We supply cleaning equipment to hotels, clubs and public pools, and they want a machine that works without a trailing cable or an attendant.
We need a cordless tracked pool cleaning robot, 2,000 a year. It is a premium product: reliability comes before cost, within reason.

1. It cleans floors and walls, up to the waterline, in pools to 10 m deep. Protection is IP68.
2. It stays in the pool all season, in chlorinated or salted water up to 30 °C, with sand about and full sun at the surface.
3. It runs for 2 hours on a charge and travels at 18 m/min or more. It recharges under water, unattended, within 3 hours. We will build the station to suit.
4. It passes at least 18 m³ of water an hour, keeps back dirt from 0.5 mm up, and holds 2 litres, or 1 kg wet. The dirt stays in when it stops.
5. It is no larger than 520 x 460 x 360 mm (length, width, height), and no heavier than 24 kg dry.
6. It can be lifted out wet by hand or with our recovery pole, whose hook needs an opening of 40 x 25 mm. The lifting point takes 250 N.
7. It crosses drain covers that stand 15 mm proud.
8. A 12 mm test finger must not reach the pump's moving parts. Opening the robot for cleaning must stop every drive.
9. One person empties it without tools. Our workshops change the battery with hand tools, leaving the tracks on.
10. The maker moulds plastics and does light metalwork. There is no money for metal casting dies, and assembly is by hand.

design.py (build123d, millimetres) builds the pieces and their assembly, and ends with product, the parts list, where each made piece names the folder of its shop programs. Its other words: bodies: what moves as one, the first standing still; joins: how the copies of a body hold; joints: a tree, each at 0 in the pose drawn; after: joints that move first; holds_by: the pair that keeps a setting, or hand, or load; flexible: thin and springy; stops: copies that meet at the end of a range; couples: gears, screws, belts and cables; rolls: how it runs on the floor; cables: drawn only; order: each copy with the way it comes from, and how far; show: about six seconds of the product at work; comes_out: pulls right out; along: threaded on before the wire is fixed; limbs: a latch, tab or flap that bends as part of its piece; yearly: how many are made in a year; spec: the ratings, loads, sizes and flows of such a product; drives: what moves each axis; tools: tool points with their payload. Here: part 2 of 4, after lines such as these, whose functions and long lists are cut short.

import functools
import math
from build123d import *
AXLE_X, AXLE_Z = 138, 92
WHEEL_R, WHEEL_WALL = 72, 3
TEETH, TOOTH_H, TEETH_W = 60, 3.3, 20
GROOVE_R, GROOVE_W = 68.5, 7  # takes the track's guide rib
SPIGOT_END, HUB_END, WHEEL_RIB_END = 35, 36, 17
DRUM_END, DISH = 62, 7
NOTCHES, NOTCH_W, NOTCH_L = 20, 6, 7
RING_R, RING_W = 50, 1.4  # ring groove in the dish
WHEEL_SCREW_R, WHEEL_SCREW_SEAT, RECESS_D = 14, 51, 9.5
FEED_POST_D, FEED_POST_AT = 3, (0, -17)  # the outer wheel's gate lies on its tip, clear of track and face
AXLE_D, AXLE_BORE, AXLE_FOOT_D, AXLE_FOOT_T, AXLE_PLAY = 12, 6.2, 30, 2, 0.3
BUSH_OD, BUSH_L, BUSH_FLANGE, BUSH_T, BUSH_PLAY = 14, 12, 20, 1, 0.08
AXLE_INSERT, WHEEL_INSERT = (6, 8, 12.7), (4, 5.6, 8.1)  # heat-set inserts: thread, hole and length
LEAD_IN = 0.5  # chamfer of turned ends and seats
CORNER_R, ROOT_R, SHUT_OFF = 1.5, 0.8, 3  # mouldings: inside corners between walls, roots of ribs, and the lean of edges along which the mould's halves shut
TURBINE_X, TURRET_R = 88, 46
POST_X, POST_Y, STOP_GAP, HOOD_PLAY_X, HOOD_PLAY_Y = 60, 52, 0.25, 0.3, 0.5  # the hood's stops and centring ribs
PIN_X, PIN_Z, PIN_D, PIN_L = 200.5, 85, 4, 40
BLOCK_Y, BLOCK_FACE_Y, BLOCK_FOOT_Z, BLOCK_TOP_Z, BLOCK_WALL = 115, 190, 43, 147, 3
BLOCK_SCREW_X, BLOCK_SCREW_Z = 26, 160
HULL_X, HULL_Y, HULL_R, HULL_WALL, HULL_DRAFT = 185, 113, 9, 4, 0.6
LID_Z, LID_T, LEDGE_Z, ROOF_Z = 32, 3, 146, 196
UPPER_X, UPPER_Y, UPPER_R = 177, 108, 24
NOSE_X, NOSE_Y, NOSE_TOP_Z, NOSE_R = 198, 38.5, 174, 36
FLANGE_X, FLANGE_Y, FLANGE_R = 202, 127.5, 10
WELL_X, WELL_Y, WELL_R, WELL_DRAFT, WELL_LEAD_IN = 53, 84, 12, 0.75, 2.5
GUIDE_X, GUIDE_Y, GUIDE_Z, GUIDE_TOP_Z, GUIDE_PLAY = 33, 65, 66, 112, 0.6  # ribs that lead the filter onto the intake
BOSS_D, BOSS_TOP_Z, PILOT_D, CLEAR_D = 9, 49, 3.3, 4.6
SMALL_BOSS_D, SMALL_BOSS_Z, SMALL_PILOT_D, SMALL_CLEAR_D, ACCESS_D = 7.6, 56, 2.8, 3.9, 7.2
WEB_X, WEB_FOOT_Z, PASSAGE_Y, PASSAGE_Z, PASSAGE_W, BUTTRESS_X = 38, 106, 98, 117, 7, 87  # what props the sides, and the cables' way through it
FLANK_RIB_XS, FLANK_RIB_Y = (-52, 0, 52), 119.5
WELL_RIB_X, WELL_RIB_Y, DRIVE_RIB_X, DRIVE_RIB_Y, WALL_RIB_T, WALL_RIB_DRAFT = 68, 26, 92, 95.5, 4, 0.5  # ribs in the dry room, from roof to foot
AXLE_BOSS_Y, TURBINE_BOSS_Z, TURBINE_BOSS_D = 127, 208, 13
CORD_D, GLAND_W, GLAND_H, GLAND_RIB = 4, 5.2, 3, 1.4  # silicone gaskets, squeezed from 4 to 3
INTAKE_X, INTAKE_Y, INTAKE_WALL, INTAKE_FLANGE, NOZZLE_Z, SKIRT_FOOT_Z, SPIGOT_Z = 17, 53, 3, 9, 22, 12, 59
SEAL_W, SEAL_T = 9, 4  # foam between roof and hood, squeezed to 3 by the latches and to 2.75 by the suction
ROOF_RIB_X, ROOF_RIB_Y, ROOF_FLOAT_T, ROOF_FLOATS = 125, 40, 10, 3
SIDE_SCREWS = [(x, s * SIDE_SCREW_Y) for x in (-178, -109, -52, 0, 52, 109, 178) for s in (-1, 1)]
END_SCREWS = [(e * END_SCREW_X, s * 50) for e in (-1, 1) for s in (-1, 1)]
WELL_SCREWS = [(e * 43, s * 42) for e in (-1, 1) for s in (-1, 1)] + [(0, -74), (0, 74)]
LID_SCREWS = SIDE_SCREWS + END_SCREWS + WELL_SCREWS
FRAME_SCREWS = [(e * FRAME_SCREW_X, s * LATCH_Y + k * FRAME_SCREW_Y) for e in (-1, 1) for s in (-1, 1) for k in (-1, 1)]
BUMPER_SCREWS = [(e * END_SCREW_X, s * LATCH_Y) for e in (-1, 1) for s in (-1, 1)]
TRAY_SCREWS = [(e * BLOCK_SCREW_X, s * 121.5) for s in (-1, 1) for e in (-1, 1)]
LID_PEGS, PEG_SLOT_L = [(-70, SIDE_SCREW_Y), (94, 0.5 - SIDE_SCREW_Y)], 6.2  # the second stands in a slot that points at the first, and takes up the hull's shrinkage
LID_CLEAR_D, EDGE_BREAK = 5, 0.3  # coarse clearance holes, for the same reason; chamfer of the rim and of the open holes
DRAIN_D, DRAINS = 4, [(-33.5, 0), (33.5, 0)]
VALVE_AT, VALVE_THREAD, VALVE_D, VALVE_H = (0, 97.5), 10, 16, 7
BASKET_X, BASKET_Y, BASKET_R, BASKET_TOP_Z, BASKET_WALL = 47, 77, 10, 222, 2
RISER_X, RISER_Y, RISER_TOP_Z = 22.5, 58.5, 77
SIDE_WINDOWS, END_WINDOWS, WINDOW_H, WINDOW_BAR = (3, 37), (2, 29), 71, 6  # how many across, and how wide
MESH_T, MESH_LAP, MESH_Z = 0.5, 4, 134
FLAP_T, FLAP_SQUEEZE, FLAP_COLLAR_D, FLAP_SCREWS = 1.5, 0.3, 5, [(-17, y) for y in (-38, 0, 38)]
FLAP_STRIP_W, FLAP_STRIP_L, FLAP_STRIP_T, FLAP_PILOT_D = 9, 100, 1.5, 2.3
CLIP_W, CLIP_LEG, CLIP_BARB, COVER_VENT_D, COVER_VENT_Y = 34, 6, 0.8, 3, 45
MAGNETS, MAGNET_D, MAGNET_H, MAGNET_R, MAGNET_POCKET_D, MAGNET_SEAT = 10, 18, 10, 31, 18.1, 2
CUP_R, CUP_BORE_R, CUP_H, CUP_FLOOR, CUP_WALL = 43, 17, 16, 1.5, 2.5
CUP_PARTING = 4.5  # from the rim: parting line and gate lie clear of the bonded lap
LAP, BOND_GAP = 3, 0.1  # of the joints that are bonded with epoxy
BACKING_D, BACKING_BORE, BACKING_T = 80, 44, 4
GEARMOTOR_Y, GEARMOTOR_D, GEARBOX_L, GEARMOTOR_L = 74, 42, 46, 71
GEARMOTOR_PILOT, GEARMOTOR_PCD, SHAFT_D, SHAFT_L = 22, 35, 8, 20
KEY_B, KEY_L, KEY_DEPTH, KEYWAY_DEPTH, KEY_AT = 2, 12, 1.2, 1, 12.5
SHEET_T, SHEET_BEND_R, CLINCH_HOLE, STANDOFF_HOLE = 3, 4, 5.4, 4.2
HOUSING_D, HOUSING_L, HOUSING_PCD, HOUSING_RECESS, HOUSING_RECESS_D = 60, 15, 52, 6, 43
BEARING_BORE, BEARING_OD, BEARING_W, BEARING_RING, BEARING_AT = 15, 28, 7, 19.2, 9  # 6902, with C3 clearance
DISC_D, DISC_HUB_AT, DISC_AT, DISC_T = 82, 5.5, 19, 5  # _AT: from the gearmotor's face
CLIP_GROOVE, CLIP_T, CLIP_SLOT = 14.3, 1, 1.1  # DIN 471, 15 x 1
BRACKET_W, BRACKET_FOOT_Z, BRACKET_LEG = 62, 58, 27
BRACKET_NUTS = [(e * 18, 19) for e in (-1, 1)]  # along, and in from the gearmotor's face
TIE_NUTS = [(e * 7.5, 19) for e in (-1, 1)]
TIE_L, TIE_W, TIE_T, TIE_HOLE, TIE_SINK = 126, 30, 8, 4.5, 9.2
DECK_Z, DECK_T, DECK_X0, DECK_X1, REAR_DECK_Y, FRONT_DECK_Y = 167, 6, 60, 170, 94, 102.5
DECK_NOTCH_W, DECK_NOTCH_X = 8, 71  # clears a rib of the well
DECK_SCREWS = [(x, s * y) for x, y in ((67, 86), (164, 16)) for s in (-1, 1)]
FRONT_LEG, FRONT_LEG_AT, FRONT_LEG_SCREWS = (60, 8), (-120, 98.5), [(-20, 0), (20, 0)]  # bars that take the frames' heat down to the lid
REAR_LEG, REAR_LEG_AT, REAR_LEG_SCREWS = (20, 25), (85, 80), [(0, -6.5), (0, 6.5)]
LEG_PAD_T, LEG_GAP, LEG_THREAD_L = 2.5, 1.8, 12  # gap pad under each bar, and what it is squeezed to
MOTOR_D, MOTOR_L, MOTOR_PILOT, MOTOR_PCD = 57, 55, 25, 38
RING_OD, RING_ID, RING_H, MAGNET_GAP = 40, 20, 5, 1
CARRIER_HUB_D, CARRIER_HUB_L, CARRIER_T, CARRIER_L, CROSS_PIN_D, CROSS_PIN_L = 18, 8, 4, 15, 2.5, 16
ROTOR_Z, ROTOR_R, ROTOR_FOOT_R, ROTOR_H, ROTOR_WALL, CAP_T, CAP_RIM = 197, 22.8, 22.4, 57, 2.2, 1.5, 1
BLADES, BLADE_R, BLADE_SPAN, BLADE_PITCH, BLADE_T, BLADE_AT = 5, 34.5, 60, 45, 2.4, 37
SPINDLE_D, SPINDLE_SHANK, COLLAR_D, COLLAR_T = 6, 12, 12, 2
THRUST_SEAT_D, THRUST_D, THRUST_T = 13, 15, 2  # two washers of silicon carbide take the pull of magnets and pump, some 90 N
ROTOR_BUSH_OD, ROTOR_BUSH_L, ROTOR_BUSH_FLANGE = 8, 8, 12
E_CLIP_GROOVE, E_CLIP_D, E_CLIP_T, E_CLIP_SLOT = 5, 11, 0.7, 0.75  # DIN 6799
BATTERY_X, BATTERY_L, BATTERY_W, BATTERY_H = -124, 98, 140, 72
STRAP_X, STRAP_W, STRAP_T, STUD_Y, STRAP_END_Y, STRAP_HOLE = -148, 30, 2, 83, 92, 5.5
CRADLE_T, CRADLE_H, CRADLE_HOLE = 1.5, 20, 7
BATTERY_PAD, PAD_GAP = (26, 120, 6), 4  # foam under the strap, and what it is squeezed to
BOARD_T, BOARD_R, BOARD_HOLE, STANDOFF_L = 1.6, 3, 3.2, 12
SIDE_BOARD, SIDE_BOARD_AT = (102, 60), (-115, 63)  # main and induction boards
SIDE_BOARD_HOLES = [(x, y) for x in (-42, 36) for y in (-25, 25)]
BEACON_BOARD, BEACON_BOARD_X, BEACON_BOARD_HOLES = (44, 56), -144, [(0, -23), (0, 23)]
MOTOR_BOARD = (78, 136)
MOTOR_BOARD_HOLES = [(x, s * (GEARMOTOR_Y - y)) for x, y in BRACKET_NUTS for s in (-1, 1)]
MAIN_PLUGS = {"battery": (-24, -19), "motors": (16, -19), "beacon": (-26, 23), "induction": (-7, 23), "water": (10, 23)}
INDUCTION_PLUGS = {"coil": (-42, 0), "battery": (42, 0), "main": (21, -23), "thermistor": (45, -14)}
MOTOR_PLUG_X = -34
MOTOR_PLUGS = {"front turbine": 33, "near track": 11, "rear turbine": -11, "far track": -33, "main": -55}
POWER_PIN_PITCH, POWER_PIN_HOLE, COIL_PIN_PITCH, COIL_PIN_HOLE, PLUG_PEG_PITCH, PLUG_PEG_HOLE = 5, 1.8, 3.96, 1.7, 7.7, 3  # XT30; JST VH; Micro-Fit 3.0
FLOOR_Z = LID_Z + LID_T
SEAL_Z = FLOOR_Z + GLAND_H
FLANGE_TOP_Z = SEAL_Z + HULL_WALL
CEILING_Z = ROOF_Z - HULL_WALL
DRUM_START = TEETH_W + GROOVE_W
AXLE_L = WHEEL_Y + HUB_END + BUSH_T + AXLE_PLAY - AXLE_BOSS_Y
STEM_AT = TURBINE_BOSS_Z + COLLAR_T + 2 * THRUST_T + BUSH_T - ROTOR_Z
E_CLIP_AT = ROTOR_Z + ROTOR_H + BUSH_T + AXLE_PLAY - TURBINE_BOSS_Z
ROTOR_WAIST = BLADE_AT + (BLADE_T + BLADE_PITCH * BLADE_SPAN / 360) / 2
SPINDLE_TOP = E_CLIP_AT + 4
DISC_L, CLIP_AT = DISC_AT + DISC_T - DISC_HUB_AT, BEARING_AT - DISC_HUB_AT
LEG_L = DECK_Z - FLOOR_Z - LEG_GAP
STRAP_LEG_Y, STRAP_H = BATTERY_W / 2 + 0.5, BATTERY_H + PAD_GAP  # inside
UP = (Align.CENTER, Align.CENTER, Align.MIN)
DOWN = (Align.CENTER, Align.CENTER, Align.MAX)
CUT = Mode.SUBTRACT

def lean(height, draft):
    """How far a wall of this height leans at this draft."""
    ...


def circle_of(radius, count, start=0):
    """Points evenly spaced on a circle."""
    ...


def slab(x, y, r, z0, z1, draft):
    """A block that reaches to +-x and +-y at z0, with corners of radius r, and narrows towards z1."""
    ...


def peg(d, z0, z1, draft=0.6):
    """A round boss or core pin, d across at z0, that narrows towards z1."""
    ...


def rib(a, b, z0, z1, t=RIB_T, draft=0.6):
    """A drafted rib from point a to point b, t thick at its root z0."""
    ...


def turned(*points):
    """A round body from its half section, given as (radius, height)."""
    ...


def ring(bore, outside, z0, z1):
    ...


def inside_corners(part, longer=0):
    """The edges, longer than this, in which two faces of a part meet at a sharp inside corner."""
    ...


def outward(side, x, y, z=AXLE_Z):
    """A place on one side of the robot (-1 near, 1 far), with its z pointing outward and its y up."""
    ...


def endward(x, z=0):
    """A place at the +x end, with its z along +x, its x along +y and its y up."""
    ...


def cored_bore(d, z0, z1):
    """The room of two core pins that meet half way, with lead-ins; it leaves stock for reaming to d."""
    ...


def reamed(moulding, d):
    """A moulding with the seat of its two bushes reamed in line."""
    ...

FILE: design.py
def inner_wheel_moulding():
    root, spigot, bore = WHEEL_R - TOOTH_H, GROOVE_R - 0.2, GROOVE_R - WHEEL_WALL + 0.5
    pilot, lip, (_, seat, depth) = CUP_BORE_R - BOND_GAP, CUP_R + BOND_GAP, WHEEL_INSERT
    with BuildPart() as wheel:
        add(turned((0, 0), (root, 0), (GROOVE_R, TEETH_W), (spigot, SPIGOT_END - 0.8), (spigot - 0.8, SPIGOT_END), (bore + 0.4, SPIGOT_END), (bore, WHEEL_WALL), (0, WHEEL_WALL)))
        fillet(inside_corners(wheel.part), CORNER_R)
        add([turned((pilot - 1.3, 0), (pilot - 1.2, 0.5 - LAP), (pilot - 0.3, 0.5 - LAP), (pilot, 1 - LAP), (pilot, 0)),  # the magnet cup is bonded between these lips
             turned((lip, 0), (lip, 0.5 - LAP), (lip + 0.3, -LAP), (lip + 1.4, -LAP), (lip + 1.5, 0))])
        add(peg(BUSH_FLANGE + 0.8, 0, HUB_END))
        with PolarLocations(0, 3, 90):
            with Locations((WHEEL_SCREW_R, 0)):
                add(peg(11, 0, HUB_END))
        with PolarLocations(0, 6, 30):
            add(rib((BUSH_FLANGE / 2 - 1, 0), (bore + 1, 0), WHEEL_WALL - 1, WHEEL_RIB_END, 2))
        fillet(inside_corners(wheel.part).filter_by_position(Axis.Z, 1, HUB_END), ROOT_R)
        with PolarLocations(root + TOOTH_H / 4, TEETH):
            add(slab(3 * TOOTH_H / 4, 1.8, 0, 0, TEETH_W, 0.6))
        add(cored_bore(BUSH_OD, 0, HUB_END), mode=CUT)
        with PolarLocations(WHEEL_SCREW_R, 3, 90):  # seats of the threaded inserts, cored on below
            add([peg(seat, HUB_END, HUB_END - depth - 1, 0), peg(seat - 0.2, HUB_END - depth - 1, WHEEL_WALL)], mode=CUT)
    return wheel.part


def make_inner_wheel():
    return reamed(inner_wheel_moulding(), BUSH_OD)


def dish_height(r):
    """Height of the outer wheel's dished face at radius r."""
    return DRUM_END - DISH + DISH * (r / (WHEEL_R - 4)) ** 2


@functools.cache
def drum_body(w):
    """The outer wheel as a solid, w inside its skin."""
    edge, rim = WHEEL_R - w, WHEEL_R - 4
    with BuildPart() as body:
        with BuildSketch(Plane.XZ):
            with BuildLine():
                ThreePointArc((0, dish_height(0) - w), (rim / 2, dish_height(rim / 2) - w), (rim - w / 3, DRUM_END - w))
                RadiusArc((rim - w / 3, DRUM_END - w), (edge - 0.4, DRUM_END - 3.6 - w / 3), 3.8 - w / 2)
                Polyline((edge - 0.4, DRUM_END - 3.6 - w / 3), (edge, DRUM_START), (0, DRUM_START), (0, dish_height(0) - w))
            make_face()
        revolve(axis=Axis.Z)
    return body.part


def wheel_notches():
    notch = slab(3, NOTCH_W / 2, 0, DRUM_START, DRUM_START + NOTCH_L, 3)
    return [notch.moved(place) for place in PolarLocations(WHEEL_R - 1, NOTCHES, 180 / NOTCHES).local_locations]


def make_outer_wheel():
    with BuildPart() as fittings:
        with PolarLocations(WHEEL_SCREW_R, 3, 90):
            add([peg(RECESS_D + 4.6, DRUM_END, WHEEL_SCREW_SEAT - WHEEL_WALL), peg(7.9, WHEEL_SCREW_SEAT, HUB_END)])
        with PolarLocations(0, 6, 30):  # stops on the inner wheel's spigot
            add(rib((WHEEL_R - 6, 0), (WHEEL_R, 0), DRUM_END, SPIGOT_END + 0.2, 2))
        with Locations(FEED_POST_AT):
            add(peg(FEED_POST_D, DRUM_END - DISH, DRUM_START))
        add(drum_body(WHEEL_WALL / 2), mode=Mode.INTERSECT)
    with BuildPart() as wheel:
        add(drum_body(0))
        add(drum_body(WHEEL_WALL), mode=CUT)
        add(fittings.part)
        add(wheel_notches(), mode=CUT)
        low = dish_height(RING_R) - 0.6
        add(turned((RING_R - RING_W / 2 + 0.1, low), (RING_R + RING_W / 2 - 0.1, low), (RING_R + RING_W / 2 + 0.1, low + 2), (RING_R - RING_W / 2 - 0.1, low + 2)), mode=CUT)
        with PolarLocations(WHEEL_SCREW_R, 3, 90):
            add(peg(RECESS_D + 0.2, DRUM_END, WHEEL_SCREW_SEAT, 1), mode=CUT)
            add(peg(4.7, HUB_END, WHEEL_SCREW_SEAT), mode=CUT)
    return wheel.part


def make_stub_axle():
    """Hollow, so that one screw holds both axle and wheel"""
    foot, r, bore = AXLE_FOOT_D / 2, (AXLE_D - BUSH_PLAY) / 2, AXLE_BORE / 2
    with BuildPart() as axle:
        add(turned((bore, 0), (foot - 0.3, 0), (foot, 0.3), (foot, AXLE_FOOT_T), (r, AXLE_FOOT_T), (r, AXLE_L - LEAD_IN), (r - LEAD_IN, AXLE_L), (bore, AXLE_L)))
    return axle.part


# ---------------------------------------------------------------- dry hull


@functools.cache
def hull_body(w):
    """The hull as a solid, w inside its skin."""
    with BuildPart() as noses:
        add(slab(NOSE_X - w, NOSE_Y - w, 0, SEAL_Z, NOSE_TOP_Z - w, HULL_DRAFT))
        fillet(noses.edges().filter_by(Axis.X).group_by(Axis.Z)[-1], NOSE_R - w)
        ends = noses.faces().sort_by(Axis.X)
        fillet([e for f in (ends[0], ends[-1]) for e in f.edges() if e.center().Z > SEAL_Z + 1], HULL_WALL - w / 2)
    with BuildPart() as lower:
        add(slab(HULL_X - w, HULL_Y - w, HULL_R - w, SEAL_Z, LEDGE_Z - w, HULL_DRAFT))
        fillet(lower.faces().sort_by(Axis.Z)[-1].edges(), 1 if w else 2)
    with BuildPart() as body:
        add(slab(UPPER_X - w, UPPER_Y - w, UPPER_R - w, LEDGE_Z - 6, ROOF_Z - w, 1))
        fillet(body.faces().sort_by(Axis.Z)[-1].edges(), 1.5)
        add([lower.part, noses.part])
    return body.part


def well_body(w, foot):
    """The filter well, w outside its wet face."""
    return slab(WELL_X + w, WELL_Y + w, WELL_R + w, ROOF_Z, foot, WELL_DRAFT)


def hull_room():
    """The dry room, a ring round the well."""
    return hull_body(HULL_WALL) - well_body(HULL_WALL, SEAL_Z)


def rim_seal_outline(out):
    """The line of the rim gasket under the hull's skin, moved outward by out."""
    with BuildSketch() as plan:
        RectangleRounded(2 * (HULL_X + out), 2 * (HULL_Y + out), HULL_R + out)
        Rectangle(2 * (NOSE_X + out), 2 * (NOSE_Y + out))
        fillet([v for v in plan.vertices() if abs(v.Y) < HULL_Y / 2 and abs(v.X) < HULL_X + out + 1], 5 - out)
        if out > -HULL_WALL:
            fillet([v for v in plan.vertices() if abs(v.X) > NOSE_X + out - 0.1], HULL_WALL + out)
    return plan.sketch


def well_seal_outline(out):
    """The line of the well gasket under the well's wet face, moved outward by out."""
    out -= lean(ROOF_Z - SEAL_Z, WELL_DRAFT)
    with BuildSketch() as plan:
        RectangleRounded(2 * (WELL_X + out), 2 * (WELL_Y + out), WELL_R + out)
    return plan.sketch


def filter_guides():
    """Ribs in the well, which slope in to the basket above the intake's spigot."""
    less = lean(BASKET_TOP_Z - GUIDE_Z, WELL_DRAFT) - GUIDE_PLAY
    x, y, root = BASKET_X - less, BASKET_Y - less, lean(GUIDE_Z - FLANGE_TOP_Z, 0.6)
    slope = math.degrees(math.atan2(WELL_Y - y, GUIDE_TOP_Z - GUIDE_Z))
    with BuildPart() as guides:
        for e in (-1, 1):
            add([rib((e * (x - root), s * GUIDE_Y), (e * (WELL_X + 1), s * GUIDE_Y), FLANGE_TOP_Z, GUIDE_TOP_Z, 3) for s in (-1, 1)])
            add([rib((e * GUIDE_X, s * (y - root)), (e * GUIDE_X, s * (WELL_Y + 1)), FLANGE_TOP_Z, GUIDE_TOP_Z, 3) for s in (-1, 1)])
        add(slab(x, y, 0, GUIDE_Z, GUIDE_TOP_Z, -slope), mode=CUT)
    return guides.part


def hull_ribs():
    """What stiffens the dry room and carries the frames."""
    low, corners = CEILING_Z - 11, [(e, s) for e in (-1, 1) for s in (-1, 1)]
    (near_x, _), (far_x, _) = DECK_SCREWS[::2]
    with BuildPart() as ribs:
        add([rib((e * x, -y), (e * x, y), CEILING_Z + 1, low) for e in (-1, 1) for x, y in ((ROOF_RIB_X, UPPER_Y), (far_x, ROOF_RIB_Y))])
        add([rib((e * (WELL_X + 2), s * ROOF_RIB_Y), (e * UPPER_X, s * ROOF_RIB_Y), CEILING_Z + 1, low) for e, s in corners])
        add([rib((e * near_x, s * ROOF_RIB_Y), (e * near_x, s * UPPER_Y), CEILING_Z + 1, low) for e, s in corners])
        add([rib((e * WEB_X, s * (WELL_Y + 1)), (e * WEB_X, s * HULL_Y), CEILING_Z + 1, WEB_FOOT_Z, 3.6) for e, s in corners])  # prop the sides against the well
        with Locations([(e * x, y) for x, y in DECK_SCREWS for e in (-1, 1)]):
            add(peg(BOSS_D, CEILING_Z + 1, DECK_Z + DECK_T))
        add(hull_body(HULL_WALL / 2), mode=Mode.INTERSECT)
    return ribs.part


def wall_ribs():
    """What holds the long walls of the well, and the sides beside the dry magnets, against the water's pressure."""
    with BuildPart() as ribs:
        for s in (-1, 1):
            add([rib((e * BASKET_X, s * WELL_RIB_Y), (e * WELL_RIB_X, s * WELL_RIB_Y), CEILING_Z + 1, SEAL_Z, WALL_RIB_T, WALL_RIB_DRAFT) for e in (-1, 1)])
            add(rib((DRIVE_RIB_X, s * DRIVE_RIB_Y), (DRIVE_RIB_X, s * FLANGE_Y), CEILING_Z + 1, SEAL_Z, WALL_RIB_T, WALL_RIB_DRAFT))
        add(hull_body(HULL_WALL / 2), mode=Mode.INTERSECT)
        add(well_body(HULL_WALL / 2, SEAL_Z), mode=CUT)
    return ribs.part


def axle_boss_coring():
    """Four pockets that keep an axle's boss thin, round the seat of its threaded insert."""
    start, (_, seat, depth) = HULL_Y - 2.5, AXLE_INSERT
    with BuildPart() as coring:
        add(peg(AXLE_FOOT_D - 5, AXLE_BOSS_Y, HULL_Y - 0.5))
        add(peg(2 * seat, start, AXLE_BOSS_Y), mode=CUT)
        with PolarLocations(0, 4, 45):
            add(rib((6, 0), (AXLE_FOOT_D / 2, 0), start, AXLE_BOSS_Y), mode=CUT)
        fillet(coring.edges().filter_by_position(Axis.Z, HULL_Y + 1, AXLE_BOSS_Y - 1), ROOT_R)
        add(peg(seat, AXLE_BOSS_Y, AXLE_BOSS_Y - depth - 1, 0))
    return coring.part


def make_hull():
    """A bell without a hole, open below."""
    gland, root, corners = GLAND_W / 2, FLANGE_TOP_Z - 1, [(e, s) for e in (-1, 1) for s in (-1, 1)]
    axles = [outward(s, e * AXLE_X, 0) for e, s in corners]
    block_screws = [outward(s, e * BLOCK_SCREW_X, 0, BLOCK_SCREW_Z) for e, s in corners]
    with BuildPart() as screw_bosses:
        with Locations(LID_SCREWS):
            add(peg(BOSS_D, root, BOSS_TOP_Z))
        with Locations(block_screws):
            add(peg(8, UPPER_Y - 2, BLOCK_Y))
        add([rib((x, math.copysign(HULL_Y - 2, y)), (x, y), root, BOSS_TOP_Z - 1) for x, y in SIDE_SCREWS if x not in FLANK_RIB_XS])  # ties to the wall
        add([rib((math.copysign(HULL_X - 2, x), y), (x, y), root, BOSS_TOP_Z - 1) for x, y in END_SCREWS])
    with BuildPart() as outside:
        with Locations(axles):
            add(peg(AXLE_FOOT_D + 0.4, HULL_Y - 2.5, AXLE_BOSS_Y))
        with Locations((-TURBINE_X, 0), (TURBINE_X, 0)):
            add(peg(TURBINE_BOSS_D, ROOF_Z - 1, TURBINE_BOSS_Z))
        add([rib((x, s * (HULL_Y - 3.5)), (x, s * FLANK_RIB_Y), root, LEDGE_Z - 14, 3.6) for x in FLANK_RIB_XS for s in (-1, 1)])  # ribs against the water's pressure
        add([rib((e * BUTTRESS_X, s * (HULL_Y - 3.5)), (e * BUTTRESS_X, s * (FLANGE_Y - 1.2)), root, LEDGE_Z - 4, 4) for e, s in corners])  # keep the wall off the magnets
    with BuildPart() as glands:  # the gaskets' grooves, and the pads against which the screws draw the lid
        for outline in (rim_seal_outline, well_seal_outline):
            for out, mode in ((gland + GLAND_RIB, Mode.ADD), (gland, CUT), (-gland, Mode.ADD), (-gland - GLAND_RIB, CUT)):
                extrude(outline(out).moved(Pos(Z=FLOOR_Z)), GLAND_H, dir=(0, 0, 1), mode=mode)
        with Locations(SIDE_SCREWS):
            add(peg(BOSS_D + 1.6, SEAL_Z, FLOOR_Z, 1))
        with Locations(END_SCREWS + WELL_SCREWS):
            add(peg(BOSS_D + 0.4, SEAL_Z, FLOOR_Z, 1))
        with Locations(LID_PEGS):
            add(peg(CLEAR_D - 0.2, SEAL_Z, LID_Z + 0.5, 1))
    with BuildPart() as holes:
        add([slab(INTAKE_X + INTAKE_WALL + 1, INTAKE_Y + INTAKE_WALL + 1, 8, FLANGE_TOP_Z, SEAL_Z, 2),
             slab(WELL_X + WELL_LEAD_IN, WELL_Y + WELL_LEAD_IN, WELL_R + WELL_LEAD_IN, ROOF_Z, ROOF_Z - 2 * WELL_LEAD_IN, 40)])
        with Locations(axles):
            add(axle_boss_coring())
        with Locations([(e * WEB_X, s * PASSAGE_Y) for e, s in corners]):
            add(slab(4, PASSAGE_W / 2, 0, WEB_FOOT_Z, PASSAGE_Z + PASSAGE_W / 2, 0.6))
        with Locations(block_screws):
            add(peg(SMALL_PILOT_D + 0.1, BLOCK_Y, UPPER_Y - 0.5))
        with Locations((-TURBINE_X, 0), (TURBINE_X, 0)):
            add(peg(SPINDLE_D, TURBINE_BOSS_Z, TURBINE_BOSS_Z - SPINDLE_SHANK - 0.5, 0))
        with Locations([(e * x, y) for x, y in DECK_SCREWS for e in (-1, 1)]):
            add(peg(PILOT_D + 0.1, DECK_Z + DECK_T, CEILING_Z - 2))
        with Locations(LID_SCREWS):
            add(peg(PILOT_D + 0.1, FLOOR_Z, BOSS_TOP_Z))
        for points, d in ((FRAME_SCREWS + TRAY_SCREWS, SMALL_CLEAR_D), (DRAINS, DRAIN_D)):
            with Locations(points):
                add(peg(d, SEAL_Z, FLANGE_TOP_Z, 0))
    with BuildPart() as hull:
        for wall in (hull_body(0), slab(FLANGE_X, FLANGE_Y, FLANGE_R, SEAL_Z, FLANGE_TOP_Z, 2)):
            add(wall)
            fillet(inside_corners(hull.part), CORNER_R)
        add([hull_room(), well_body(0, FLANGE_TOP_Z)], mode=CUT)
        fillet(inside_corners(hull.part), CORNER_R)
        for ribs in ([hull_ribs(), wall_ribs(), filter_guides()], outside.part):
            add(ribs)
            fillet(inside_corners(hull.part), ROOT_R)
        add([screw_bosses.part, glands.part])
        add(holes.part, mode=CUT)
    return hull.part


def gasket(outline):
    """A round silicone cord, moulded endless along the outline; its middle lies on z = 0."""
    path = outline(0).wire()
    with BuildPart() as cord:
        with BuildSketch(Plane(path @ 0, z_dir=path % 0)):
            Circle(CORD_D / 2)
        sweep(path=path)
    return cord.part


def make_rim_gasket():
    return gasket(rim_seal_outline)


def make_well_gasket():
    return gasket(well_seal_outline)


def lid_outline():
    """The lid as it leaves the laser."""
    (x0, y0), (x1, y1) = LID_PEGS
    holes = ((LID_SCREWS, LID_CLEAR_D), ([(x0, y0)], CLEAR_D), (FRAME_SCREWS + TRAY_SCREWS, ACCESS_D), (DRAINS, DRAIN_D), ([VALVE_AT], VALVE_THREAD + 0.2))
    with BuildSketch() as plan:
        RectangleRounded(2 * FLANGE_X, 2 * FLANGE_Y, FLANGE_R)
        RectangleRounded(2 * (INTAKE_X + INTAKE_WALL + 0.2), 2 * (INTAKE_Y + INTAKE_WALL + 0.2), 7.2, mode=CUT)
        for points, d in holes:
            with Locations(points):
                Circle(d / 2, mode=CUT)
        with Locations((x1, y1)):
            SlotOverall(PEG_SLOT_L, CLEAR_D, rotation=math.degrees(math.atan2(y1 - y0, x1 - x0)), mode=CUT)
    return plan.sketch


def make_lid():
    """A flat stainless plate, which closes the hull from below and gives the drives' heat to the water"""
    with BuildPart() as lid:
        extrude(lid_outline(), LID_T)
        chamfer([edge for face in lid.faces().filter_by(Plane.XY) for edge in face.outer_wire().edges()], EDGE_BREAK)
        wet = lid.faces().sort_by(Axis.Z)[0]
        bare = [hole for hole in wet.inner_wires() if any(math.dist(tuple(hole.bounding_box().center())[:2], at) < 1 for at in LID_PEGS + FRAME_SCREWS + TRAY_SCREWS + DRAINS)]
        chamfer([edge for hole in bare for edge in hole.edges()], EDGE_BREAK)
        with Locations(BUMPER_SCREWS):
            Hole(2)  # M4
    return lid.part


def make_intake():
    """Soft: its flange is pinched between lid and hull, and its two skirts fold back over what stands on the floor"""
    x, y, r, top = INTAKE_X + INTAKE_WALL, INTAKE_Y + INTAKE_WALL, 4 + INTAKE_WALL, SPIGOT_Z - 6
    with BuildPart() as intake:
        add([slab(x, y, r, FLOOR_Z, NOZZLE_Z, 1), slab(x + INTAKE_FLANGE, y + INTAKE_FLANGE, r + INTAKE_FLANGE, FLOOR_Z, SEAL_Z + 0.4, 1), slab(x, y, r, FLOOR_Z, top, 0.8)])
        less = lean(top - FLOOR_Z, 0.8)
        add(slab(x - less, y - less, r - less, top, SPIGOT_Z, 14))  # lead-in for the filter
        add([slab(INTAKE_X, INTAKE_Y, 4, NOZZLE_Z, FLOOR_Z, 0.8), slab(INTAKE_X + 0.15, INTAKE_Y + 0.15, 4.15, SPIGOT_Z, FLOOR_Z, 0.8)], mode=CUT)
        add([rib((e * (INTAKE_X + 1), 4 - INTAKE_Y), (e * (INTAKE_X + 1), INTAKE_Y - 4), NOZZLE_Z, SKIRT_FOOT_Z, 1.6) for e in (-1, 1)])
    return intake.part


def make_hood_gasket():
    """Closes the suction room between roof and hood"""
    x, y, r = UPPER_X - 1, UPPER_Y - 1, UPPER_R - 1
    with BuildPart() as ring:
        with BuildSketch():
            RectangleRounded(2 * x, 2 * y, r)
            RectangleRounded(2 * (x - SEAL_W), 2 * (y - SEAL_W), r - SEAL_W, mode=CUT)
        extrude(amount=SEAL_T)
    return ring.part


def make_roof_float():
    """Rigid closed-cell foam round the rear turbine, which carries the track drives' weight."""
    near, far, half, clear = POST_X + 6 - TURBINE_X, UPPER_X - 13 - TURBINE_X, UPPER_Y - 13, 46
    with BuildPart() as block:
        with BuildSketch() as plan:
            with Locations((near, 0)):
                Rectangle(far - near, 2 * half, align=(Align.MIN, Align.CENTER))
            fillet(plan.vertices().group_by(Axis.X)[-1], UPPER_R)
            SlotCenterPoint((-clear, 0), (0, 0), 2 * clear, mode=CUT)
            fillet(plan.vertices().group_by(Axis.X)[0], 8)
        extrude(amount=ROOF_FLOAT_T)
    return block.part


# ---------------------------------------------------------------- filter


def basket_body(w):
    return slab(BASKET_X - w, BASKET_Y - w, BASKET_R - w, BASKET_TOP_Z, BOSS_TOP_Z + w, WELL_DRAFT)


def riser_body(w):
    return slab(RISER_X - w, RISER_Y - w, 9 - w, BOSS_TOP_Z, RISER_TOP_Z - w, 1)


def basket_walls(half, turns):
    """Places in the middle of the basket's inner faces, z pointing outward."""
    inner = half - BASKET_WALL - lean(BASKET_TOP_Z - MESH_Z, WELL_DRAFT)
    return [Rot(Z=turn) * endward(inner, MESH_Z) * Rot(X=WELL_DRAFT) for turn in turns]


SIDE_MESHES, END_MESHES = basket_walls(BASKET_X, (0, 180)), basket_walls(BASKET_Y, (90, 270))
FLAP_STRIP_Z = RISER_TOP_Z + FLAP_T - FLAP_SQUEEZE
CATCH_Z = MESH_Z + WINDOW_BAR / 2 + WINDOW_H - BASKET_TOP_Z + 0.1  # top edge of the upper windows, from the rim


def mesh(count, width):
    """Polyester mesh of 0.5 mm, drawn as a plain sheet"""
    with BuildPart() as cloth:
        with BuildSketch():
            RectangleRounded(count * (width + WINDOW_BAR) - WINDOW_BAR + 2 * MESH_LAP, 2 * (WINDOW_H + MESH_LAP) + WINDOW_BAR, 3)
        extrude(amount=MESH_T)
    return cloth.part


def make_side_mesh():
    return mesh(*SIDE_WINDOWS)


def make_end_mesh():
    return mesh(*END_WINDOWS)


def make_filter_basket():
    with BuildPart() as basket:
        add(basket_body(0))
        add(basket_body(BASKET_WALL), mode=CUT)
        add(riser_body(0))
        add(riser_body(BASKET_WALL), mode=CUT)
        with Locations((3, 0)):  # mouth under the flap
            add(slab(INTAKE_X - 3, INTAKE_Y - 3, 3, RISER_TOP_Z - BASKET_WALL, RISER_TOP_Z, 1), mode=CUT)
        with Locations(FLAP_SCREWS):  # bosses, and collars that limit the flap's squeeze
            add([peg(7.2, RISER_TOP_Z - 1, RISER_TOP_Z - 9), peg(FLAP_COLLAR_D, RISER_TOP_Z, FLAP_STRIP_Z)])
            add(peg(FLAP_PILOT_D + 0.1, FLAP_STRIP_Z, RISER_TOP_Z - 9), mode=CUT)
        for walls, (count, width) in ((SIDE_MESHES, SIDE_WINDOWS), (END_MESHES, END_WINDOWS)):
            with Locations(walls):
                with GridLocations(width + WINDOW_BAR, WINDOW_H + WINDOW_BAR, count, 2):
                    add(slab(width / 2, WINDOW_H / 2, 3, BASKET_WALL + 0.5, -0.2, 2), mode=CUT)
    return basket.part


def clip_window():
    """The opening between the legs of the cover's clip, over its barb."""
    inner = BASKET_X - lean(CATCH_Z, WELL_DRAFT) - CLIP_BARB - lean(BASKET_WALL - CATCH_Z, SHUT_OFF) - 0.05
    return slab(CLIP_LEG, CLIP_W / 2 - CLIP_LEG, 0, BASKET_WALL, CATCH_Z - 0.2, SHUT_OFF).moved(Pos(inner + CLIP_LEG, 0))


def clip_width():
    """What the cover's clips lie within; they narrow towards their tips."""
    return slab(2 * BASKET_X, CLIP_W / 2, 0, 0, CATCH_Z - 9, SHUT_OFF) + slab(2 * BASKET_X, CLIP_W / 2, 0, 0, BASKET_WALL, 2)


def make_filter_cover():
    """Two clips hook under the edges of the basket's windows, so that its grip lifts the full basket."""
    x, y, r = BASKET_X - BASKET_WALL - 0.1, BASKET_Y - BASKET_WALL - 0.1, BASKET_R - BASKET_WALL
    inner, barb, catch = BASKET_X + 0.1, BASKET_X - lean(CATCH_Z, WELL_DRAFT) - CLIP_BARB, CATCH_Z - 0.2
    with BuildPart() as clip:
        with BuildSketch(Plane.XZ):
            Polygon((inner - 1, 0), (inner, 0), (inner + 0.2, catch), (inner + 0.3, catch - 4), (inner + 3.4, catch - 8), (inner + 4.8, catch - 8), (inner + 4.8, catch - 7),
                    (inner + 2.3, catch - 3), (inner + 2, BASKET_WALL), (inner - 1, BASKET_WALL), align=None)
        extrude(amount=CLIP_W / 2, both=True)
        add(clip_width(), mode=Mode.INTERSECT)
        with BuildSketch(Plane.XZ):
            Polygon((barb, catch), (barb, catch - 0.6), (inner + 0.3, catch - 3.5), (inner + 1, catch - 3.5), (inner + 1, catch), align=None)
        extrude(amount=CLIP_W / 2 - CLIP_LEG - 1.5, both=True)
    with BuildPart() as cover:
        add([slab(BASKET_X, BASKET_Y, BASKET_R, 0, BASKET_WALL, 2), slab(x, y, r, 0, -7, 1.5)])
        add([slab(x - 1.4, y - 1.4, r - 1.4, -7, 0, 1), slab(BASKET_X, CLIP_W / 2 - CLIP_LEG + 1, 0, -7, 0, SHUT_OFF)], mode=CUT)  # the lip stops at the clips
        add([rib((0, -32), (0, 32), BASKET_WALL, 18, 1.8), *[rib((-9, s * 32), (9, s * 32), BASKET_WALL, 18, 1.8) for s in (-1, 1)]])  # grip
        with PolarLocations(0, 2):
            add(clip.part)
            add(clip_window(), mode=CUT)
        with Locations((0, -COVER_VENT_Y), (0, COVER_VENT_Y)):  # let out the air that the wet mesh would hold
            Hole(COVER_VENT_D / 2)
    return cover.part


def make_intake_flap():
    """Lifts with the flow, and keeps the dirt in when the turbines stop."""
    with BuildPart() as flap:
        with BuildSketch():
            RectangleRounded(2 * (RISER_X - 0.6), 2 * (RISER_Y - 2.5), 6)
            with Locations(FLAP_SCREWS):
                Circle(FLAP_COLLAR_D / 2, mode=CUT)
        extrude(amount=FLAP_T)
    return flap.part


def make_flap_strip():
    """Clamps the flap's edge."""
    with BuildPart() as strip:
        with BuildSketch():
            RectangleRounded(FLAP_STRIP_W, FLAP_STRIP_L, 2)
            with Locations([(0, y) for _, y in FLAP_SCREWS]):
                Circle(1.6, mode=CUT)
        extrude(amount=FLAP_STRIP_T)
    return strip.part


# ---------------------------------------------------------------- track drive


def make_magnet_cup():
    """The wet magnets are potted in it with epoxy, and it is bonded between two lips on the back of a driven wheel at z = 0."""
    floor, draft, widest = CUP_FLOOR - CUP_H, lean(CUP_H, 0.6), -CUP_PARTING
    with BuildPart() as cup:
        add(turned((CUP_BORE_R, 0), (CUP_BORE_R + draft, -CUP_H), (CUP_R - draft - 0.8, -CUP_H), (CUP_R - draft, 0.8 - CUP_H), (CUP_R, widest), (CUP_R - lean(widest, 0.6), 0),
                   (CUP_R - CUP_WALL, 0), (CUP_R - CUP_WALL - draft, floor), (CUP_BORE_R + CUP_WALL + draft, floor), (CUP_BORE_R + CUP_WALL, 0)))
        with PolarLocations(0, MAGNETS, 180 / MAGNETS):  # dogs between the magnets
            add(rib((MAGNET_R + 1.4, 0), (CUP_R - 1, 0), floor, floor + MAGNET_H - 1, 1.8))
        fillet(inside_corners(cup.part), ROOT_R)
    return cup.part


def make_backing_ring():
    with BuildPart() as ring:
        with BuildSketch():
            Circle(BACKING_D / 2)
            Circle(BACKING_BORE / 2, mode=CUT)
        extrude(amount=BACKING_T)
    return ring.part


def make_cup_potting():
    """The resin as it has set round the magnets, up to the backing ring."""
    floor = CUP_FLOOR - CUP_H
    with BuildPart() as resin:
        add(ring(2 * CUP_BORE_R + CUP_WALL, 2 * CUP_R - CUP_WALL, floor, floor + MAGNET_H))
        add(make_magnet_cup(), mode=CUT)
        with Locations((0, 0, floor)):
            with PolarLocations(MAGNET_R, MAGNETS):
                Cylinder(MAGNET_D / 2, MAGNET_H, align=UP, mode=CUT)
    return resin.part

def drive_disc_profile():
    """Outside of the drive disc from the end of its hub, without the clip's groove."""
    hub, shoulder, rim = BEARING_BORE / 2 + 0.005, BEARING_RING / 2 - 0.1, DISC_D / 2
    seat, back = BEARING_AT + BEARING_W - DISC_HUB_AT, DISC_AT - DISC_HUB_AT
    return [(hub - LEAD_IN, 0), (hub, LEAD_IN), (hub, seat), (shoulder, seat), (shoulder, back), (rim, back), (rim, DISC_L - LEAD_IN), (rim - LEAD_IN, DISC_L)]


def make_drive_disc():
    bore = SHAFT_D / 2
    with BuildPart() as disc:
        add(turned((bore + LEAD_IN, 0), *drive_disc_profile(), (bore, DISC_L), (bore, LEAD_IN)))
        add(ring(CLIP_GROOVE, DISC_D, CLIP_AT - CLIP_SLOT, CLIP_AT), mode=CUT)
        Box(bore + KEYWAY_DEPTH, KEY_B, DISC_L, align=(Align.MIN, Align.CENTER, Align.MIN), mode=CUT)  # DIN 6885
        with Locations((0, 0, DISC_L)):
            with PolarLocations(MAGNET_R, MAGNETS):
                Hole(MAGNET_POCKET_D / 2, MAGNET_SEAT)
    return disc.part


def housing_bore():
    """Inside of the bearing housing from its foot: room for the gearmotor's screws, the bearing's seat, and its lip."""
    recess, seat, lip = HOUSING_RECESS_D / 2, BEARING_OD / 2 + 0.01, BEARING_OD / 2 - 1.5  # H7, for retaining compound
    floor = BEARING_AT + BEARING_W - SHEET_T
    return [(recess + LEAD_IN, 0), (recess, LEAD_IN), (recess, HOUSING_RECESS), (seat + LEAD_IN, HOUSING_RECESS), (seat, HOUSING_RECESS + LEAD_IN), (seat, floor), (lip, floor), (lip, HOUSING_L)]


def make_bearing_housing():
    rim = HOUSING_D / 2
    with BuildPart() as housing:
        add(turned(*housing_bore(), (rim, HOUSING_L), (rim, LEAD_IN), (rim - LEAD_IN, 0)))
        with PolarLocations(HOUSING_PCD / 2, 3, 90):
            Hole(2)  # M4
    return housing.part


def bent_strip(corners, t, r, width):
    """A strip of thickness t along x, bent with inner radius r round the corners (y, z) of its middle line."""
    with BuildPart() as strip:
        with BuildSketch(Plane.YZ):
            with BuildLine():
                FilletPolyline(*corners, radius=r + t / 2)
            trace(line_width=t)
        extrude(amount=width / 2, both=True)
    return strip.part


BRACKET_TOP, BRACKET_FOOT = DECK_Z - AXLE_Z - SHEET_T / 2, BRACKET_FOOT_Z - AXLE_Z + SHEET_T / 2  # middle of each flange
FLANGE_HOLES = [(BRACKET_TOP, BRACKET_NUTS, CLINCH_HOLE), (BRACKET_FOOT, BRACKET_NUTS, STANDOFF_HOLE), (BRACKET_FOOT, TIE_NUTS, CLINCH_HOLE)]
BRACKET_HOLES = [([(0, 0)], GEARMOTOR_PILOT + 0.2), (circle_of(GEARMOTOR_PCD / 2, 4, 45), 3.4), (circle_of(HOUSING_PCD / 2, 3, 90), 4.5)]


def make_motor_bracket():
    """A channel; the gearmotor's face lies on z = 0, its shaft along z."""
    top, foot, t = BRACKET_TOP, BRACKET_FOOT, SHEET_T
    with BuildPart() as bracket:
        add(bent_strip([(top, -BRACKET_LEG), (top, t / 2), (foot, t / 2), (foot, -BRACKET_LEG)], t, SHEET_BEND_R, BRACKET_W))
        for points, d in BRACKET_HOLES:
            with Locations(points):
                Hole(d / 2)
        for y, points, d in FLANGE_HOLES:
            with Locations([(x, y, -z) for x, z in points]):
                Cylinder(d / 2, t, rotation=(90, 0, 0), mode=CUT)
    return bracket.part


TIE_SCREWS = [(x, s * (GEARMOTOR_Y - y)) for s in (-1, 1) for x, y in TIE_NUTS]


def make_tie_bar():
    """Holds the brackets' feet together against the magnets' pull of 220 N, and takes the motor drivers' heat to them."""
    with BuildPart() as bar:
        Box(TIE_W, TIE_L, TIE_T, align=DOWN)
        with Locations(TIE_SCREWS):
            CounterSinkHole(TIE_HOLE / 2, TIE_SINK / 2, counter_sink_angle=90)
    return bar.part


def frame_plate(half, corner, *holes):
    """Plate under the roof, about a turbine's axis; it carries that motor, and leads its heat to two legs."""
    with BuildPart() as plate:
        with BuildSketch() as plan:
            with Locations((DECK_X0 - TURBINE_X, 0)):
                Rectangle(DECK_X1 - DECK_X0, 2 * half, align=(Align.MIN, Align.CENTER))
            fillet(plan.vertices().group_by(Axis.X)[-1], corner)
            fillet(plan.vertices().group_by(Axis.X)[0], 3)
            with Locations([(DECK_X0 - TURBINE_X, s * WELL_RIB_Y) for s in (-1, 1)]):
                RectangleRounded(2 * (DECK_NOTCH_X - DECK_X0), DECK_NOTCH_W, 2, mode=CUT)
            Circle(MOTOR_PILOT / 2 + 0.1, mode=CUT)
            with PolarLocations(MOTOR_PCD / 2, 4, 45):
                Circle(2.25, mode=CUT)
            for points, d in ((DECK_SCREWS, CLEAR_D), *holes):
                with Locations([(x - TURBINE_X, y) for x, y in points]):
                    Circle(d / 2, mode=CUT)
        extrude(amount=DECK_T)
    return plate.part


FRONT_LEGS, REAR_LEGS = ([(x, s * y) for s in (-1, 1)] for x, y in (FRONT_LEG_AT, REAR_LEG_AT))
FRONT_LEG_TOPS = [(x + a, y + b) for x, y in FRONT_LEGS for a, b in FRONT_LEG_SCREWS]
REAR_LEG_TOPS = [(x + a, y + b) for x, y in REAR_LEGS for a, b in REAR_LEG_SCREWS]
BRACKET_SCREWS = [(AXLE_X + x, y) for x, y in MOTOR_BOARD_HOLES]
BOARD_POSTS = [(SIDE_BOARD_AT[0] + x, s * SIDE_BOARD_AT[1] + y) for s in (1, -1) for x, y in SIDE_BOARD_HOLES] + [(BEACON_BOARD_X + x, y) for x, y in BEACON_BOARD_HOLES]


def make_rear_frame():
    return frame_plate(REAR_DECK_Y, 14, (BRACKET_SCREWS + REAR_LEG_TOPS, 4.5))


def make_front_frame():
    return frame_plate(FRONT_DECK_Y, 20, ([(-x, y) for x, y in BOARD_POSTS], STANDOFF_HOLE), ([(-x, y) for x, y in FRONT_LEG_TOPS], 4.5))


def heat_leg(section, screws):
    """An aluminium bar that hangs from a frame at z = 0, and stands on a gap pad on the lid."""
    with BuildPart() as leg:
        Box(*section, LEG_L, align=DOWN)
        with Locations(screws):
            Hole(2, LEG_THREAD_L)  # M4
            Hole(1.65, LEG_THREAD_L + 3)
    return leg.part


def make_front_leg():
    return heat_leg(FRONT_LEG, FRONT_LEG_SCREWS)


def make_rear_leg():
    return heat_leg(REAR_LEG, REAR_LEG_SCREWS)


# ---------------------------------------------------------------- turbines


def turbine_disc_profile():
    """Outside of the turbine disc from the end of its hub."""
    hub, rim, spigot, top = CARRIER_HUB_D / 2, RING_OD / 2, RING_ID / 2 - 0.05, CARRIER_HUB_L + CARRIER_T
    return [(hub - LEAD_IN, 0), (hub, LEAD_IN), (hub, CARRIER_HUB_L), (rim, CARRIER_HUB_L), (rim, top), (spigot, top), (spigot, CARRIER_L - LEAD_IN), (spigot - LEAD_IN, CARRIER_L)]


def make_turbine_disc():
    """Steel back of the dry ring magnet; a cross pin sets its height on the motor's shaft, and drives it."""
    bore = SHAFT_D / 2
    with BuildPart() as disc:
        add(turned((bore + LEAD_IN, 0), *turbine_disc_profile(), (bore, CARRIER_L), (bore, LEAD_IN)))
        with Locations(endward(0, CARRIER_HUB_L / 2)):
            Hole(CROSS_PIN_D / 2, CARRIER_HUB_D)
    return disc.part


def turbine_pin_profile():
    """Outside of the pin from its foot, without the clip's groove. Its knurled shank is pressed in up to the thrust collar, at z = 0."""
    shank, r, collar = SPINDLE_D / 2 + 0.025, (SPINDLE_D - BUSH_PLAY) / 2, COLLAR_D / 2
    return [(shank - LEAD_IN, -SPINDLE_SHANK), (shank, LEAD_IN - SPINDLE_SHANK), (shank, 0), (collar, 0), (collar, COLLAR_T), (r, COLLAR_T), (r, SPINDLE_TOP - LEAD_IN), (r - LEAD_IN, SPINDLE_TOP)]


def make_turbine_pin():
    with BuildPart() as pin:
        add(turned((0, -SPINDLE_SHANK), *turbine_pin_profile(), (0, SPINDLE_TOP)))
        add(ring(E_CLIP_GROOVE, COLLAR_D, E_CLIP_AT, E_CLIP_AT + E_CLIP_SLOT), mode=CUT)
    return pin.part


def blade_station(hand, turn):
    """A radial plane this many degrees on from a blade's leading edge; its x axis runs out along the blade's middle."""
    return Plane.XZ.rotated((0, 0, hand * turn)).location * Pos(0, BLADE_AT + BLADE_T / 2 + BLADE_PITCH * turn / 360)


def helicoid(hand, section, beyond=0):
    """A section carried along one blade's stretch of a screw surface, and on by the angle beyond at each end."""
    with BuildPart() as band:
        loft([section.moved(blade_station(hand, (BLADE_SPAN + 2 * beyond) * k / 4 - beyond)) for k in range(5)])
    return band.part


def blade_section():
    """A blade as cut along the radius, with its root rounded into the hub."""
    half, root = BLADE_T / 2, ROTOR_R - 0.15
    with BuildSketch() as section:
        with BuildLine():
            Polyline((root - 1, 0), (root - 1, half + CORNER_R), (root, half + CORNER_R))
            RadiusArc((root, half + CORNER_R), (root + CORNER_R, half), -CORNER_R)
            Polyline((root + CORNER_R, half), (BLADE_R, half), (BLADE_R, 0))
            mirror(about=Plane.XZ)
        make_face()
    return section.sketch


def impeller_room():
    """The hollow in an impeller's hub."""
    mouth, crown = RING_OD / 2 + 0.2, ROTOR_H - ROTOR_WALL
    with BuildPart() as room:
        add(turned((0, 0), (mouth, 0), (mouth - 0.5, crown - 6), (mouth - 4.4, crown - 1.6), (9, crown), (0, crown)))
        fillet(room.edges().filter_by(GeomType.CIRCLE).filter_by_position(Axis.Z, crown - 7, crown - 1), 4)
    return room.part


def impeller_moulding(hand):
    """A hollow hub that holds the wet ring magnet, and five screw blades."""
    neck, seat, lip = 2 * ROTOR_WAIST - BLADE_AT + CORNER_R + 2, CAP_T + RING_H + 3.3, ROTOR_FOOT_R - CAP_RIM - BOND_GAP
    hub = turned((0, CAP_T), (lip - 0.5, CAP_T), (lip - 0.1, CAP_T + 0.4), (lip, CAP_T + LAP), (ROTOR_FOOT_R, CAP_T + LAP), (ROTOR_R, ROTOR_WAIST), (ROTOR_R - 0.15, neck - 1.5), (ROTOR_R - 1, neck), (ROTOR_R - 5.6, ROTOR_H - 1.7), (10, ROTOR_H), (0, ROTOR_H))
    blade = helicoid(hand, blade_section())
    with BuildPart() as ribs:  # stiffen the hub
        with PolarLocations(0, 4, 45):
            add(rib((RING_ID / 2 + 3, 0), (RING_OD / 2 + 0.6, 0), ROTOR_H, seat, 2))
        add(hub, mode=Mode.INTERSECT)
    with BuildPart() as wheel:
        add(hub)
        add(impeller_room(), mode=CUT)
        add([peg(ROTOR_BUSH_OD + 5.2, ROTOR_H - 1, STEM_AT), ribs.part])
        fillet(inside_corners(wheel.part, 2.5).filter_by_position(Axis.Z, seat + 1, ROTOR_H), ROOT_R)
        with PolarLocations(0, BLADES):
            add(blade)
        add(cored_bore(ROTOR_BUSH_OD, STEM_AT, ROTOR_H), mode=CUT)
    return wheel.part


def make_right_impeller():
    return reamed(impeller_moulding(1), ROTOR_BUSH_OD)


def make_left_impeller():
    return reamed(impeller_moulding(-1), ROTOR_BUSH_OD)


def make_impeller_cap():
    """Magnet and hub's lip are bedded in epoxy in its trough, and the stem in its socket; so it seals the magnet in and turns the blades."""
    bore, tube, top, rim = THRUST_D / 2 + 0.03, RING_ID / 2 - 0.1, STEM_AT + LAP, CAP_T + LAP
    stem = ROTOR_BUSH_OD / 2 + 2.6 - lean(ROTOR_H - 1 - top, 0.6) + BOND_GAP
    with BuildPart() as cap:
        add(turned((bore + 0.2, 0), (ROTOR_FOOT_R - 0.05, 0), (ROTOR_FOOT_R, CAP_T), (ROTOR_FOOT_R - 0.03, rim), (ROTOR_FOOT_R - CAP_RIM, rim), (ROTOR_FOOT_R - CAP_RIM - 0.1, CAP_T),
                   (tube, CAP_T), (tube - 0.3, top), (stem + 0.3, top), (stem, top - 0.3), (stem, STEM_AT), (bore, STEM_AT)))
        socket, root, trough = inside_corners(cap.part).sort_by(SortBy.RADIUS)
        fillet([socket, root], ROOT_R)
        fillet(trough, CAP_RIM / 2)
    return cap.part


# ---------------------------------------------------------------- battery fixing and boards


def make_battery_strap():
    """Its feet stand on z = 0."""
    t, leg, top = STRAP_T, STRAP_LEG_Y + STRAP_T / 2, STRAP_H + STRAP_T / 2
    with BuildPart() as strap:
        add(bent_strip([(-STRAP_END_Y, t / 2), (-leg, t / 2), (-leg, top), (leg, top), (leg, t / 2), (STRAP_END_Y, t / 2)], t, t, STRAP_W))
        with Locations((0, -STUD_Y), (0, STUD_Y)):
            Hole(STRAP_HOLE / 2)
    return strap.part


CRADLE_X = BATTERY_L / 2 + 0.5  # inside


def make_battery_cradle():
    """A channel that holds the battery's ends, and leads its heat to the lid; drawn with y along the robot."""
    t, side = CRADLE_T, CRADLE_X + CRADLE_T / 2
    with BuildPart() as cradle:
        add(bent_strip([(-side, CRADLE_H), (-side, t / 2), (side, t / 2), (side, CRADLE_H)], t, t, 2 * STRAP_END_Y))
        with Locations([(s * STUD_Y, BATTERY_X - STRAP_X) for s in (-1, 1)]):
            Hole(CRADLE_HOLE / 2)
    return cradle.part


def pad(length, width, thickness):
    """A flat pad that lies on z = 0."""
    with BuildPart() as sheet:
        with BuildSketch():
            RectangleRounded(length, width, 2)
        extrude(amount=thickness)
    return sheet.part


def make_battery_pad():
    return pad(*BATTERY_PAD)


def bare_board(size, holes, *plug_holes):
    """With its screw holes, and the larger holes of its sockets, each kind as (points, diameter)."""
    with BuildPart() as board:
        with BuildSketch():
            RectangleRounded(*size, BOARD_R)
            for points, d in ((holes, BOARD_HOLE), *plug_holes):
                with Locations(points):
                    Circle(d / 2, mode=CUT)
        extrude(amount=BOARD_T)
    return board.part


def make_main_board():
    x, y = MAIN_PLUGS["battery"]
    return bare_board(SIDE_BOARD, SIDE_BOARD_HOLES, ([(x + e * POWER_PIN_PITCH / 2, y) for e in (-1, 1)], POWER_PIN_HOLE))


def make_induction_board():
    (x, y), (coil_x, coil_y) = INDUCTION_PLUGS["battery"], INDUCTION_PLUGS["coil"]
    return bare_board(SIDE_BOARD, SIDE_BOARD_HOLES, ([(x, y + s * POWER_PIN_PITCH / 2) for s in (-1, 1)], POWER_PIN_HOLE),
                      ([(coil_x, coil_y + k * COIL_PIN_PITCH) for k in (-1.5, -0.5, 0.5, 1.5)], COIL_PIN_HOLE))


def make_beacon_board():
    return bare_board(BEACON_BOARD, BEACON_BOARD_HOLES)


def make_motor_board():
    return bare_board(MOTOR_BOARD, MOTOR_BOARD_HOLES, ([(MOTOR_PLUG_X - 0.4, y + s * PLUG_PEG_PITCH / 2) for y in MOTOR_PLUGS.values() for s in (-1, 1)], PLUG_PEG_HOLE))


# ---------------------------------------------------------------- bought parts


@functools.cache
def cap_screw(d, length):
    """ISO 4762"""
    head, key = {3: (5.5, 2.5), 4: (7, 3), 5: (8.5, 4), 6: (10, 5)}[d]
    with BuildPart() as screw:
        add(turned((0, -length), (0.4 * d, -length), (d / 2, 0.1 * d - length), (d / 2, 0), (head / 2, 0), (head / 2, 0.9 * d), (head / 2 - 0.1 * d, d), (0, d)))
        with BuildSketch(Plane.XY.offset(d)):
            RegularPolygon(key / 2, 6, major_radius=False)
        extrude(amount=-0.55 * d, mode=CUT)
    return screw.part


@functools.cache
def pan_screw(d, length, point=0.12):
    """Pan head with a cross recess; a long point makes it a tapping screw."""
    r, h = 0.95 * d, 0.82 * d
    with BuildPart() as screw:
        add(turned((0, -length), (d / 2 - point * d / 2, -length), (d / 2, point * d - length), (d / 2, 0), (r, 0), (r, 0.55 * h), (0.65 * r, h), (0, h)))
        with Locations((0, 0, h)):
            Box(d, 0.22 * d, 0.55 * h, align=DOWN, mode=CUT)
            Box(0.22 * d, d, 0.55 * h, align=DOWN, mode=CUT)
    return screw.part


def countersunk_screw(length):
    """ISO 10642, M4"""
    with BuildPart() as screw:
        add(turned((0, -length), (1.6, -length), (2, 0.4 - length), (2, -2.48), (4.48, 0), (0, 0)))
        with BuildSketch():
            RegularPolygon(1.25, 6, major_radius=False)
        extrude(amount=-1.76, mode=CUT)
    return screw.part


def tapping_screw(d, length):
    return pan_screw(d, length, 0.8)


def threaded_insert(thread, hole, length):
    """Its knurl, 0.7 larger, is melted into the plastic and drawn at the size of the hole"""
    return ring(thread, hole, -length, 0)


def hexagon_nut(thread, flats, height, collar=0):
    """With a collar, it has a nylon insert."""
    with BuildPart() as nut:
        with BuildSketch():
            RegularPolygon(flats / 2, 6, major_radius=False)
        extrude(amount=height)
        add(turned((0, 0), (flats / 2, 0), (0.6 * flats, 0.07 * flats), (0.6 * flats, height - 0.07 * flats), (flats / 2, height), (0, height)), mode=Mode.INTERSECT)
        if collar:
            add(peg(0.94 * flats, height, height + collar, 20))
        Hole(thread / 2)
    return nut.part


def make_weld_stud():
    """ISO 13918 PT, M5 x 12"""
    return turned((0, 0), (3.25, 0), (3.25, 0.75), (3, 1), (2.24, 1), (2.24, 2), (2.5, 2), (2.5, 11.5), (2, 12), (0, 12))


def make_relief_valve():
    """Its head seals on the lid's underside at z = 0 with an O-ring of its own; the poppet inside is left undrawn"""
    with BuildPart() as valve:
        with BuildSketch():
            RegularPolygon(VALVE_D / 2, 6, major_radius=False)
        extrude(amount=-VALVE_H / 2)
        add(turned((0, -VALVE_H), (VALVE_D / 2 - 3, -VALVE_H), (VALVE_D / 2 - 0.5, -VALVE_H / 2), (VALVE_THREAD / 2, 0), (VALVE_THREAD / 2, 10), (3, 10), (3, 2), (0, 2)))
    return valve.part


def make_thrust_washer():
    """Three grooves lead water across its running face at z = 0."""
    with BuildPart() as washer:
        add(ring(SPINDLE_D + 0.4, THRUST_D, 0, THRUST_T))
        with PolarLocations(THRUST_D / 4, 3):
            Box(THRUST_D / 2 + 1, 1, 0.5, align=UP, mode=CUT)
    return washer.part


def flanged_bush(bore, outside, length, flange):
    """The flange's underside lies on z = 0."""
    foot = BUSH_T - length
    return turned((bore / 2, foot), (outside / 2 - 0.3, foot), (outside / 2, foot + 0.5), (outside / 2, 0), (flange / 2, 0), (flange / 2, BUSH_T), (bore / 2, BUSH_T))


def make_cross_pin():
    """ISO 8752, as fitted; its middle lies on z = 0."""
    r, half = CROSS_PIN_D / 2, CROSS_PIN_L / 2
    with BuildPart() as pin:
        add(turned((r - 0.5, -half), (r - 0.25, -half), (r, 0.5 - half), (r, half - 0.5), (r - 0.25, half), (r - 0.5, half)))
        with Locations((0, -r)):
            Box(0.3, CROSS_PIN_D, CROSS_PIN_L, mode=CUT)
    return pin.part


def make_clinch_nut():
    return turned((2, -0.9), (2.7, -0.9), (2.7, 0), (3.95, 0), (3.95, 2), (2, 2))


def make_latch_pin():
    """Its knurl is drawn plain"""
    return turned((0, 0), (PIN_D / 2 - 0.4, 0), (PIN_D / 2, 0.4), (PIN_D / 2, PIN_L - 0.4), (PIN_D / 2 - 0.4, PIN_L), (0, PIN_L))


def make_magnet():
    with BuildPart() as magnet:
        Cylinder(MAGNET_D / 2, MAGNET_H, align=UP)
        chamfer(magnet.edges().filter_by(GeomType.CIRCLE), LEAD_IN)
    return magnet.part


def make_circlip():
    inner, lug, gap = CLIP_GROOVE / 2, 3.6, 3.3
    with BuildPart() as clip:
        with BuildSketch():
            with Locations((0, 0.44)):
                Circle(inner + 1.76)
            with Locations((0, -0.6 * inner)):
                Rectangle(gap + 6.8, inner + lug, align=(Align.CENTER, Align.MAX))
            Circle(inner + lug, mode=Mode.INTERSECT)
            Circle(inner, mode=CUT)
            Rectangle(gap, inner + 2 * lug, align=(Align.CENTER, Align.MAX), mode=CUT)
            with Locations((-3.35, -8.4), (3.35, -8.4)):
                Circle(0.85, mode=CUT)
        extrude(amount=CLIP_T)
    return clip.part


def make_e_clip():
    with BuildPart() as clip:
        with BuildSketch():
            Circle(E_CLIP_D / 2)
            Circle(E_CLIP_GROOVE / 2, mode=CUT)
            Rectangle(E_CLIP_D, 0.82 * E_CLIP_GROOVE, align=(Align.MIN, Align.CENTER), mode=CUT)
        extrude(amount=E_CLIP_T)
    return clip.part


def make_key():
    with BuildPart() as key:
        Box(KEY_L, KEY_B, KEY_B, align=UP)
        chamfer(key.edges(), 0.2)
    return key.part
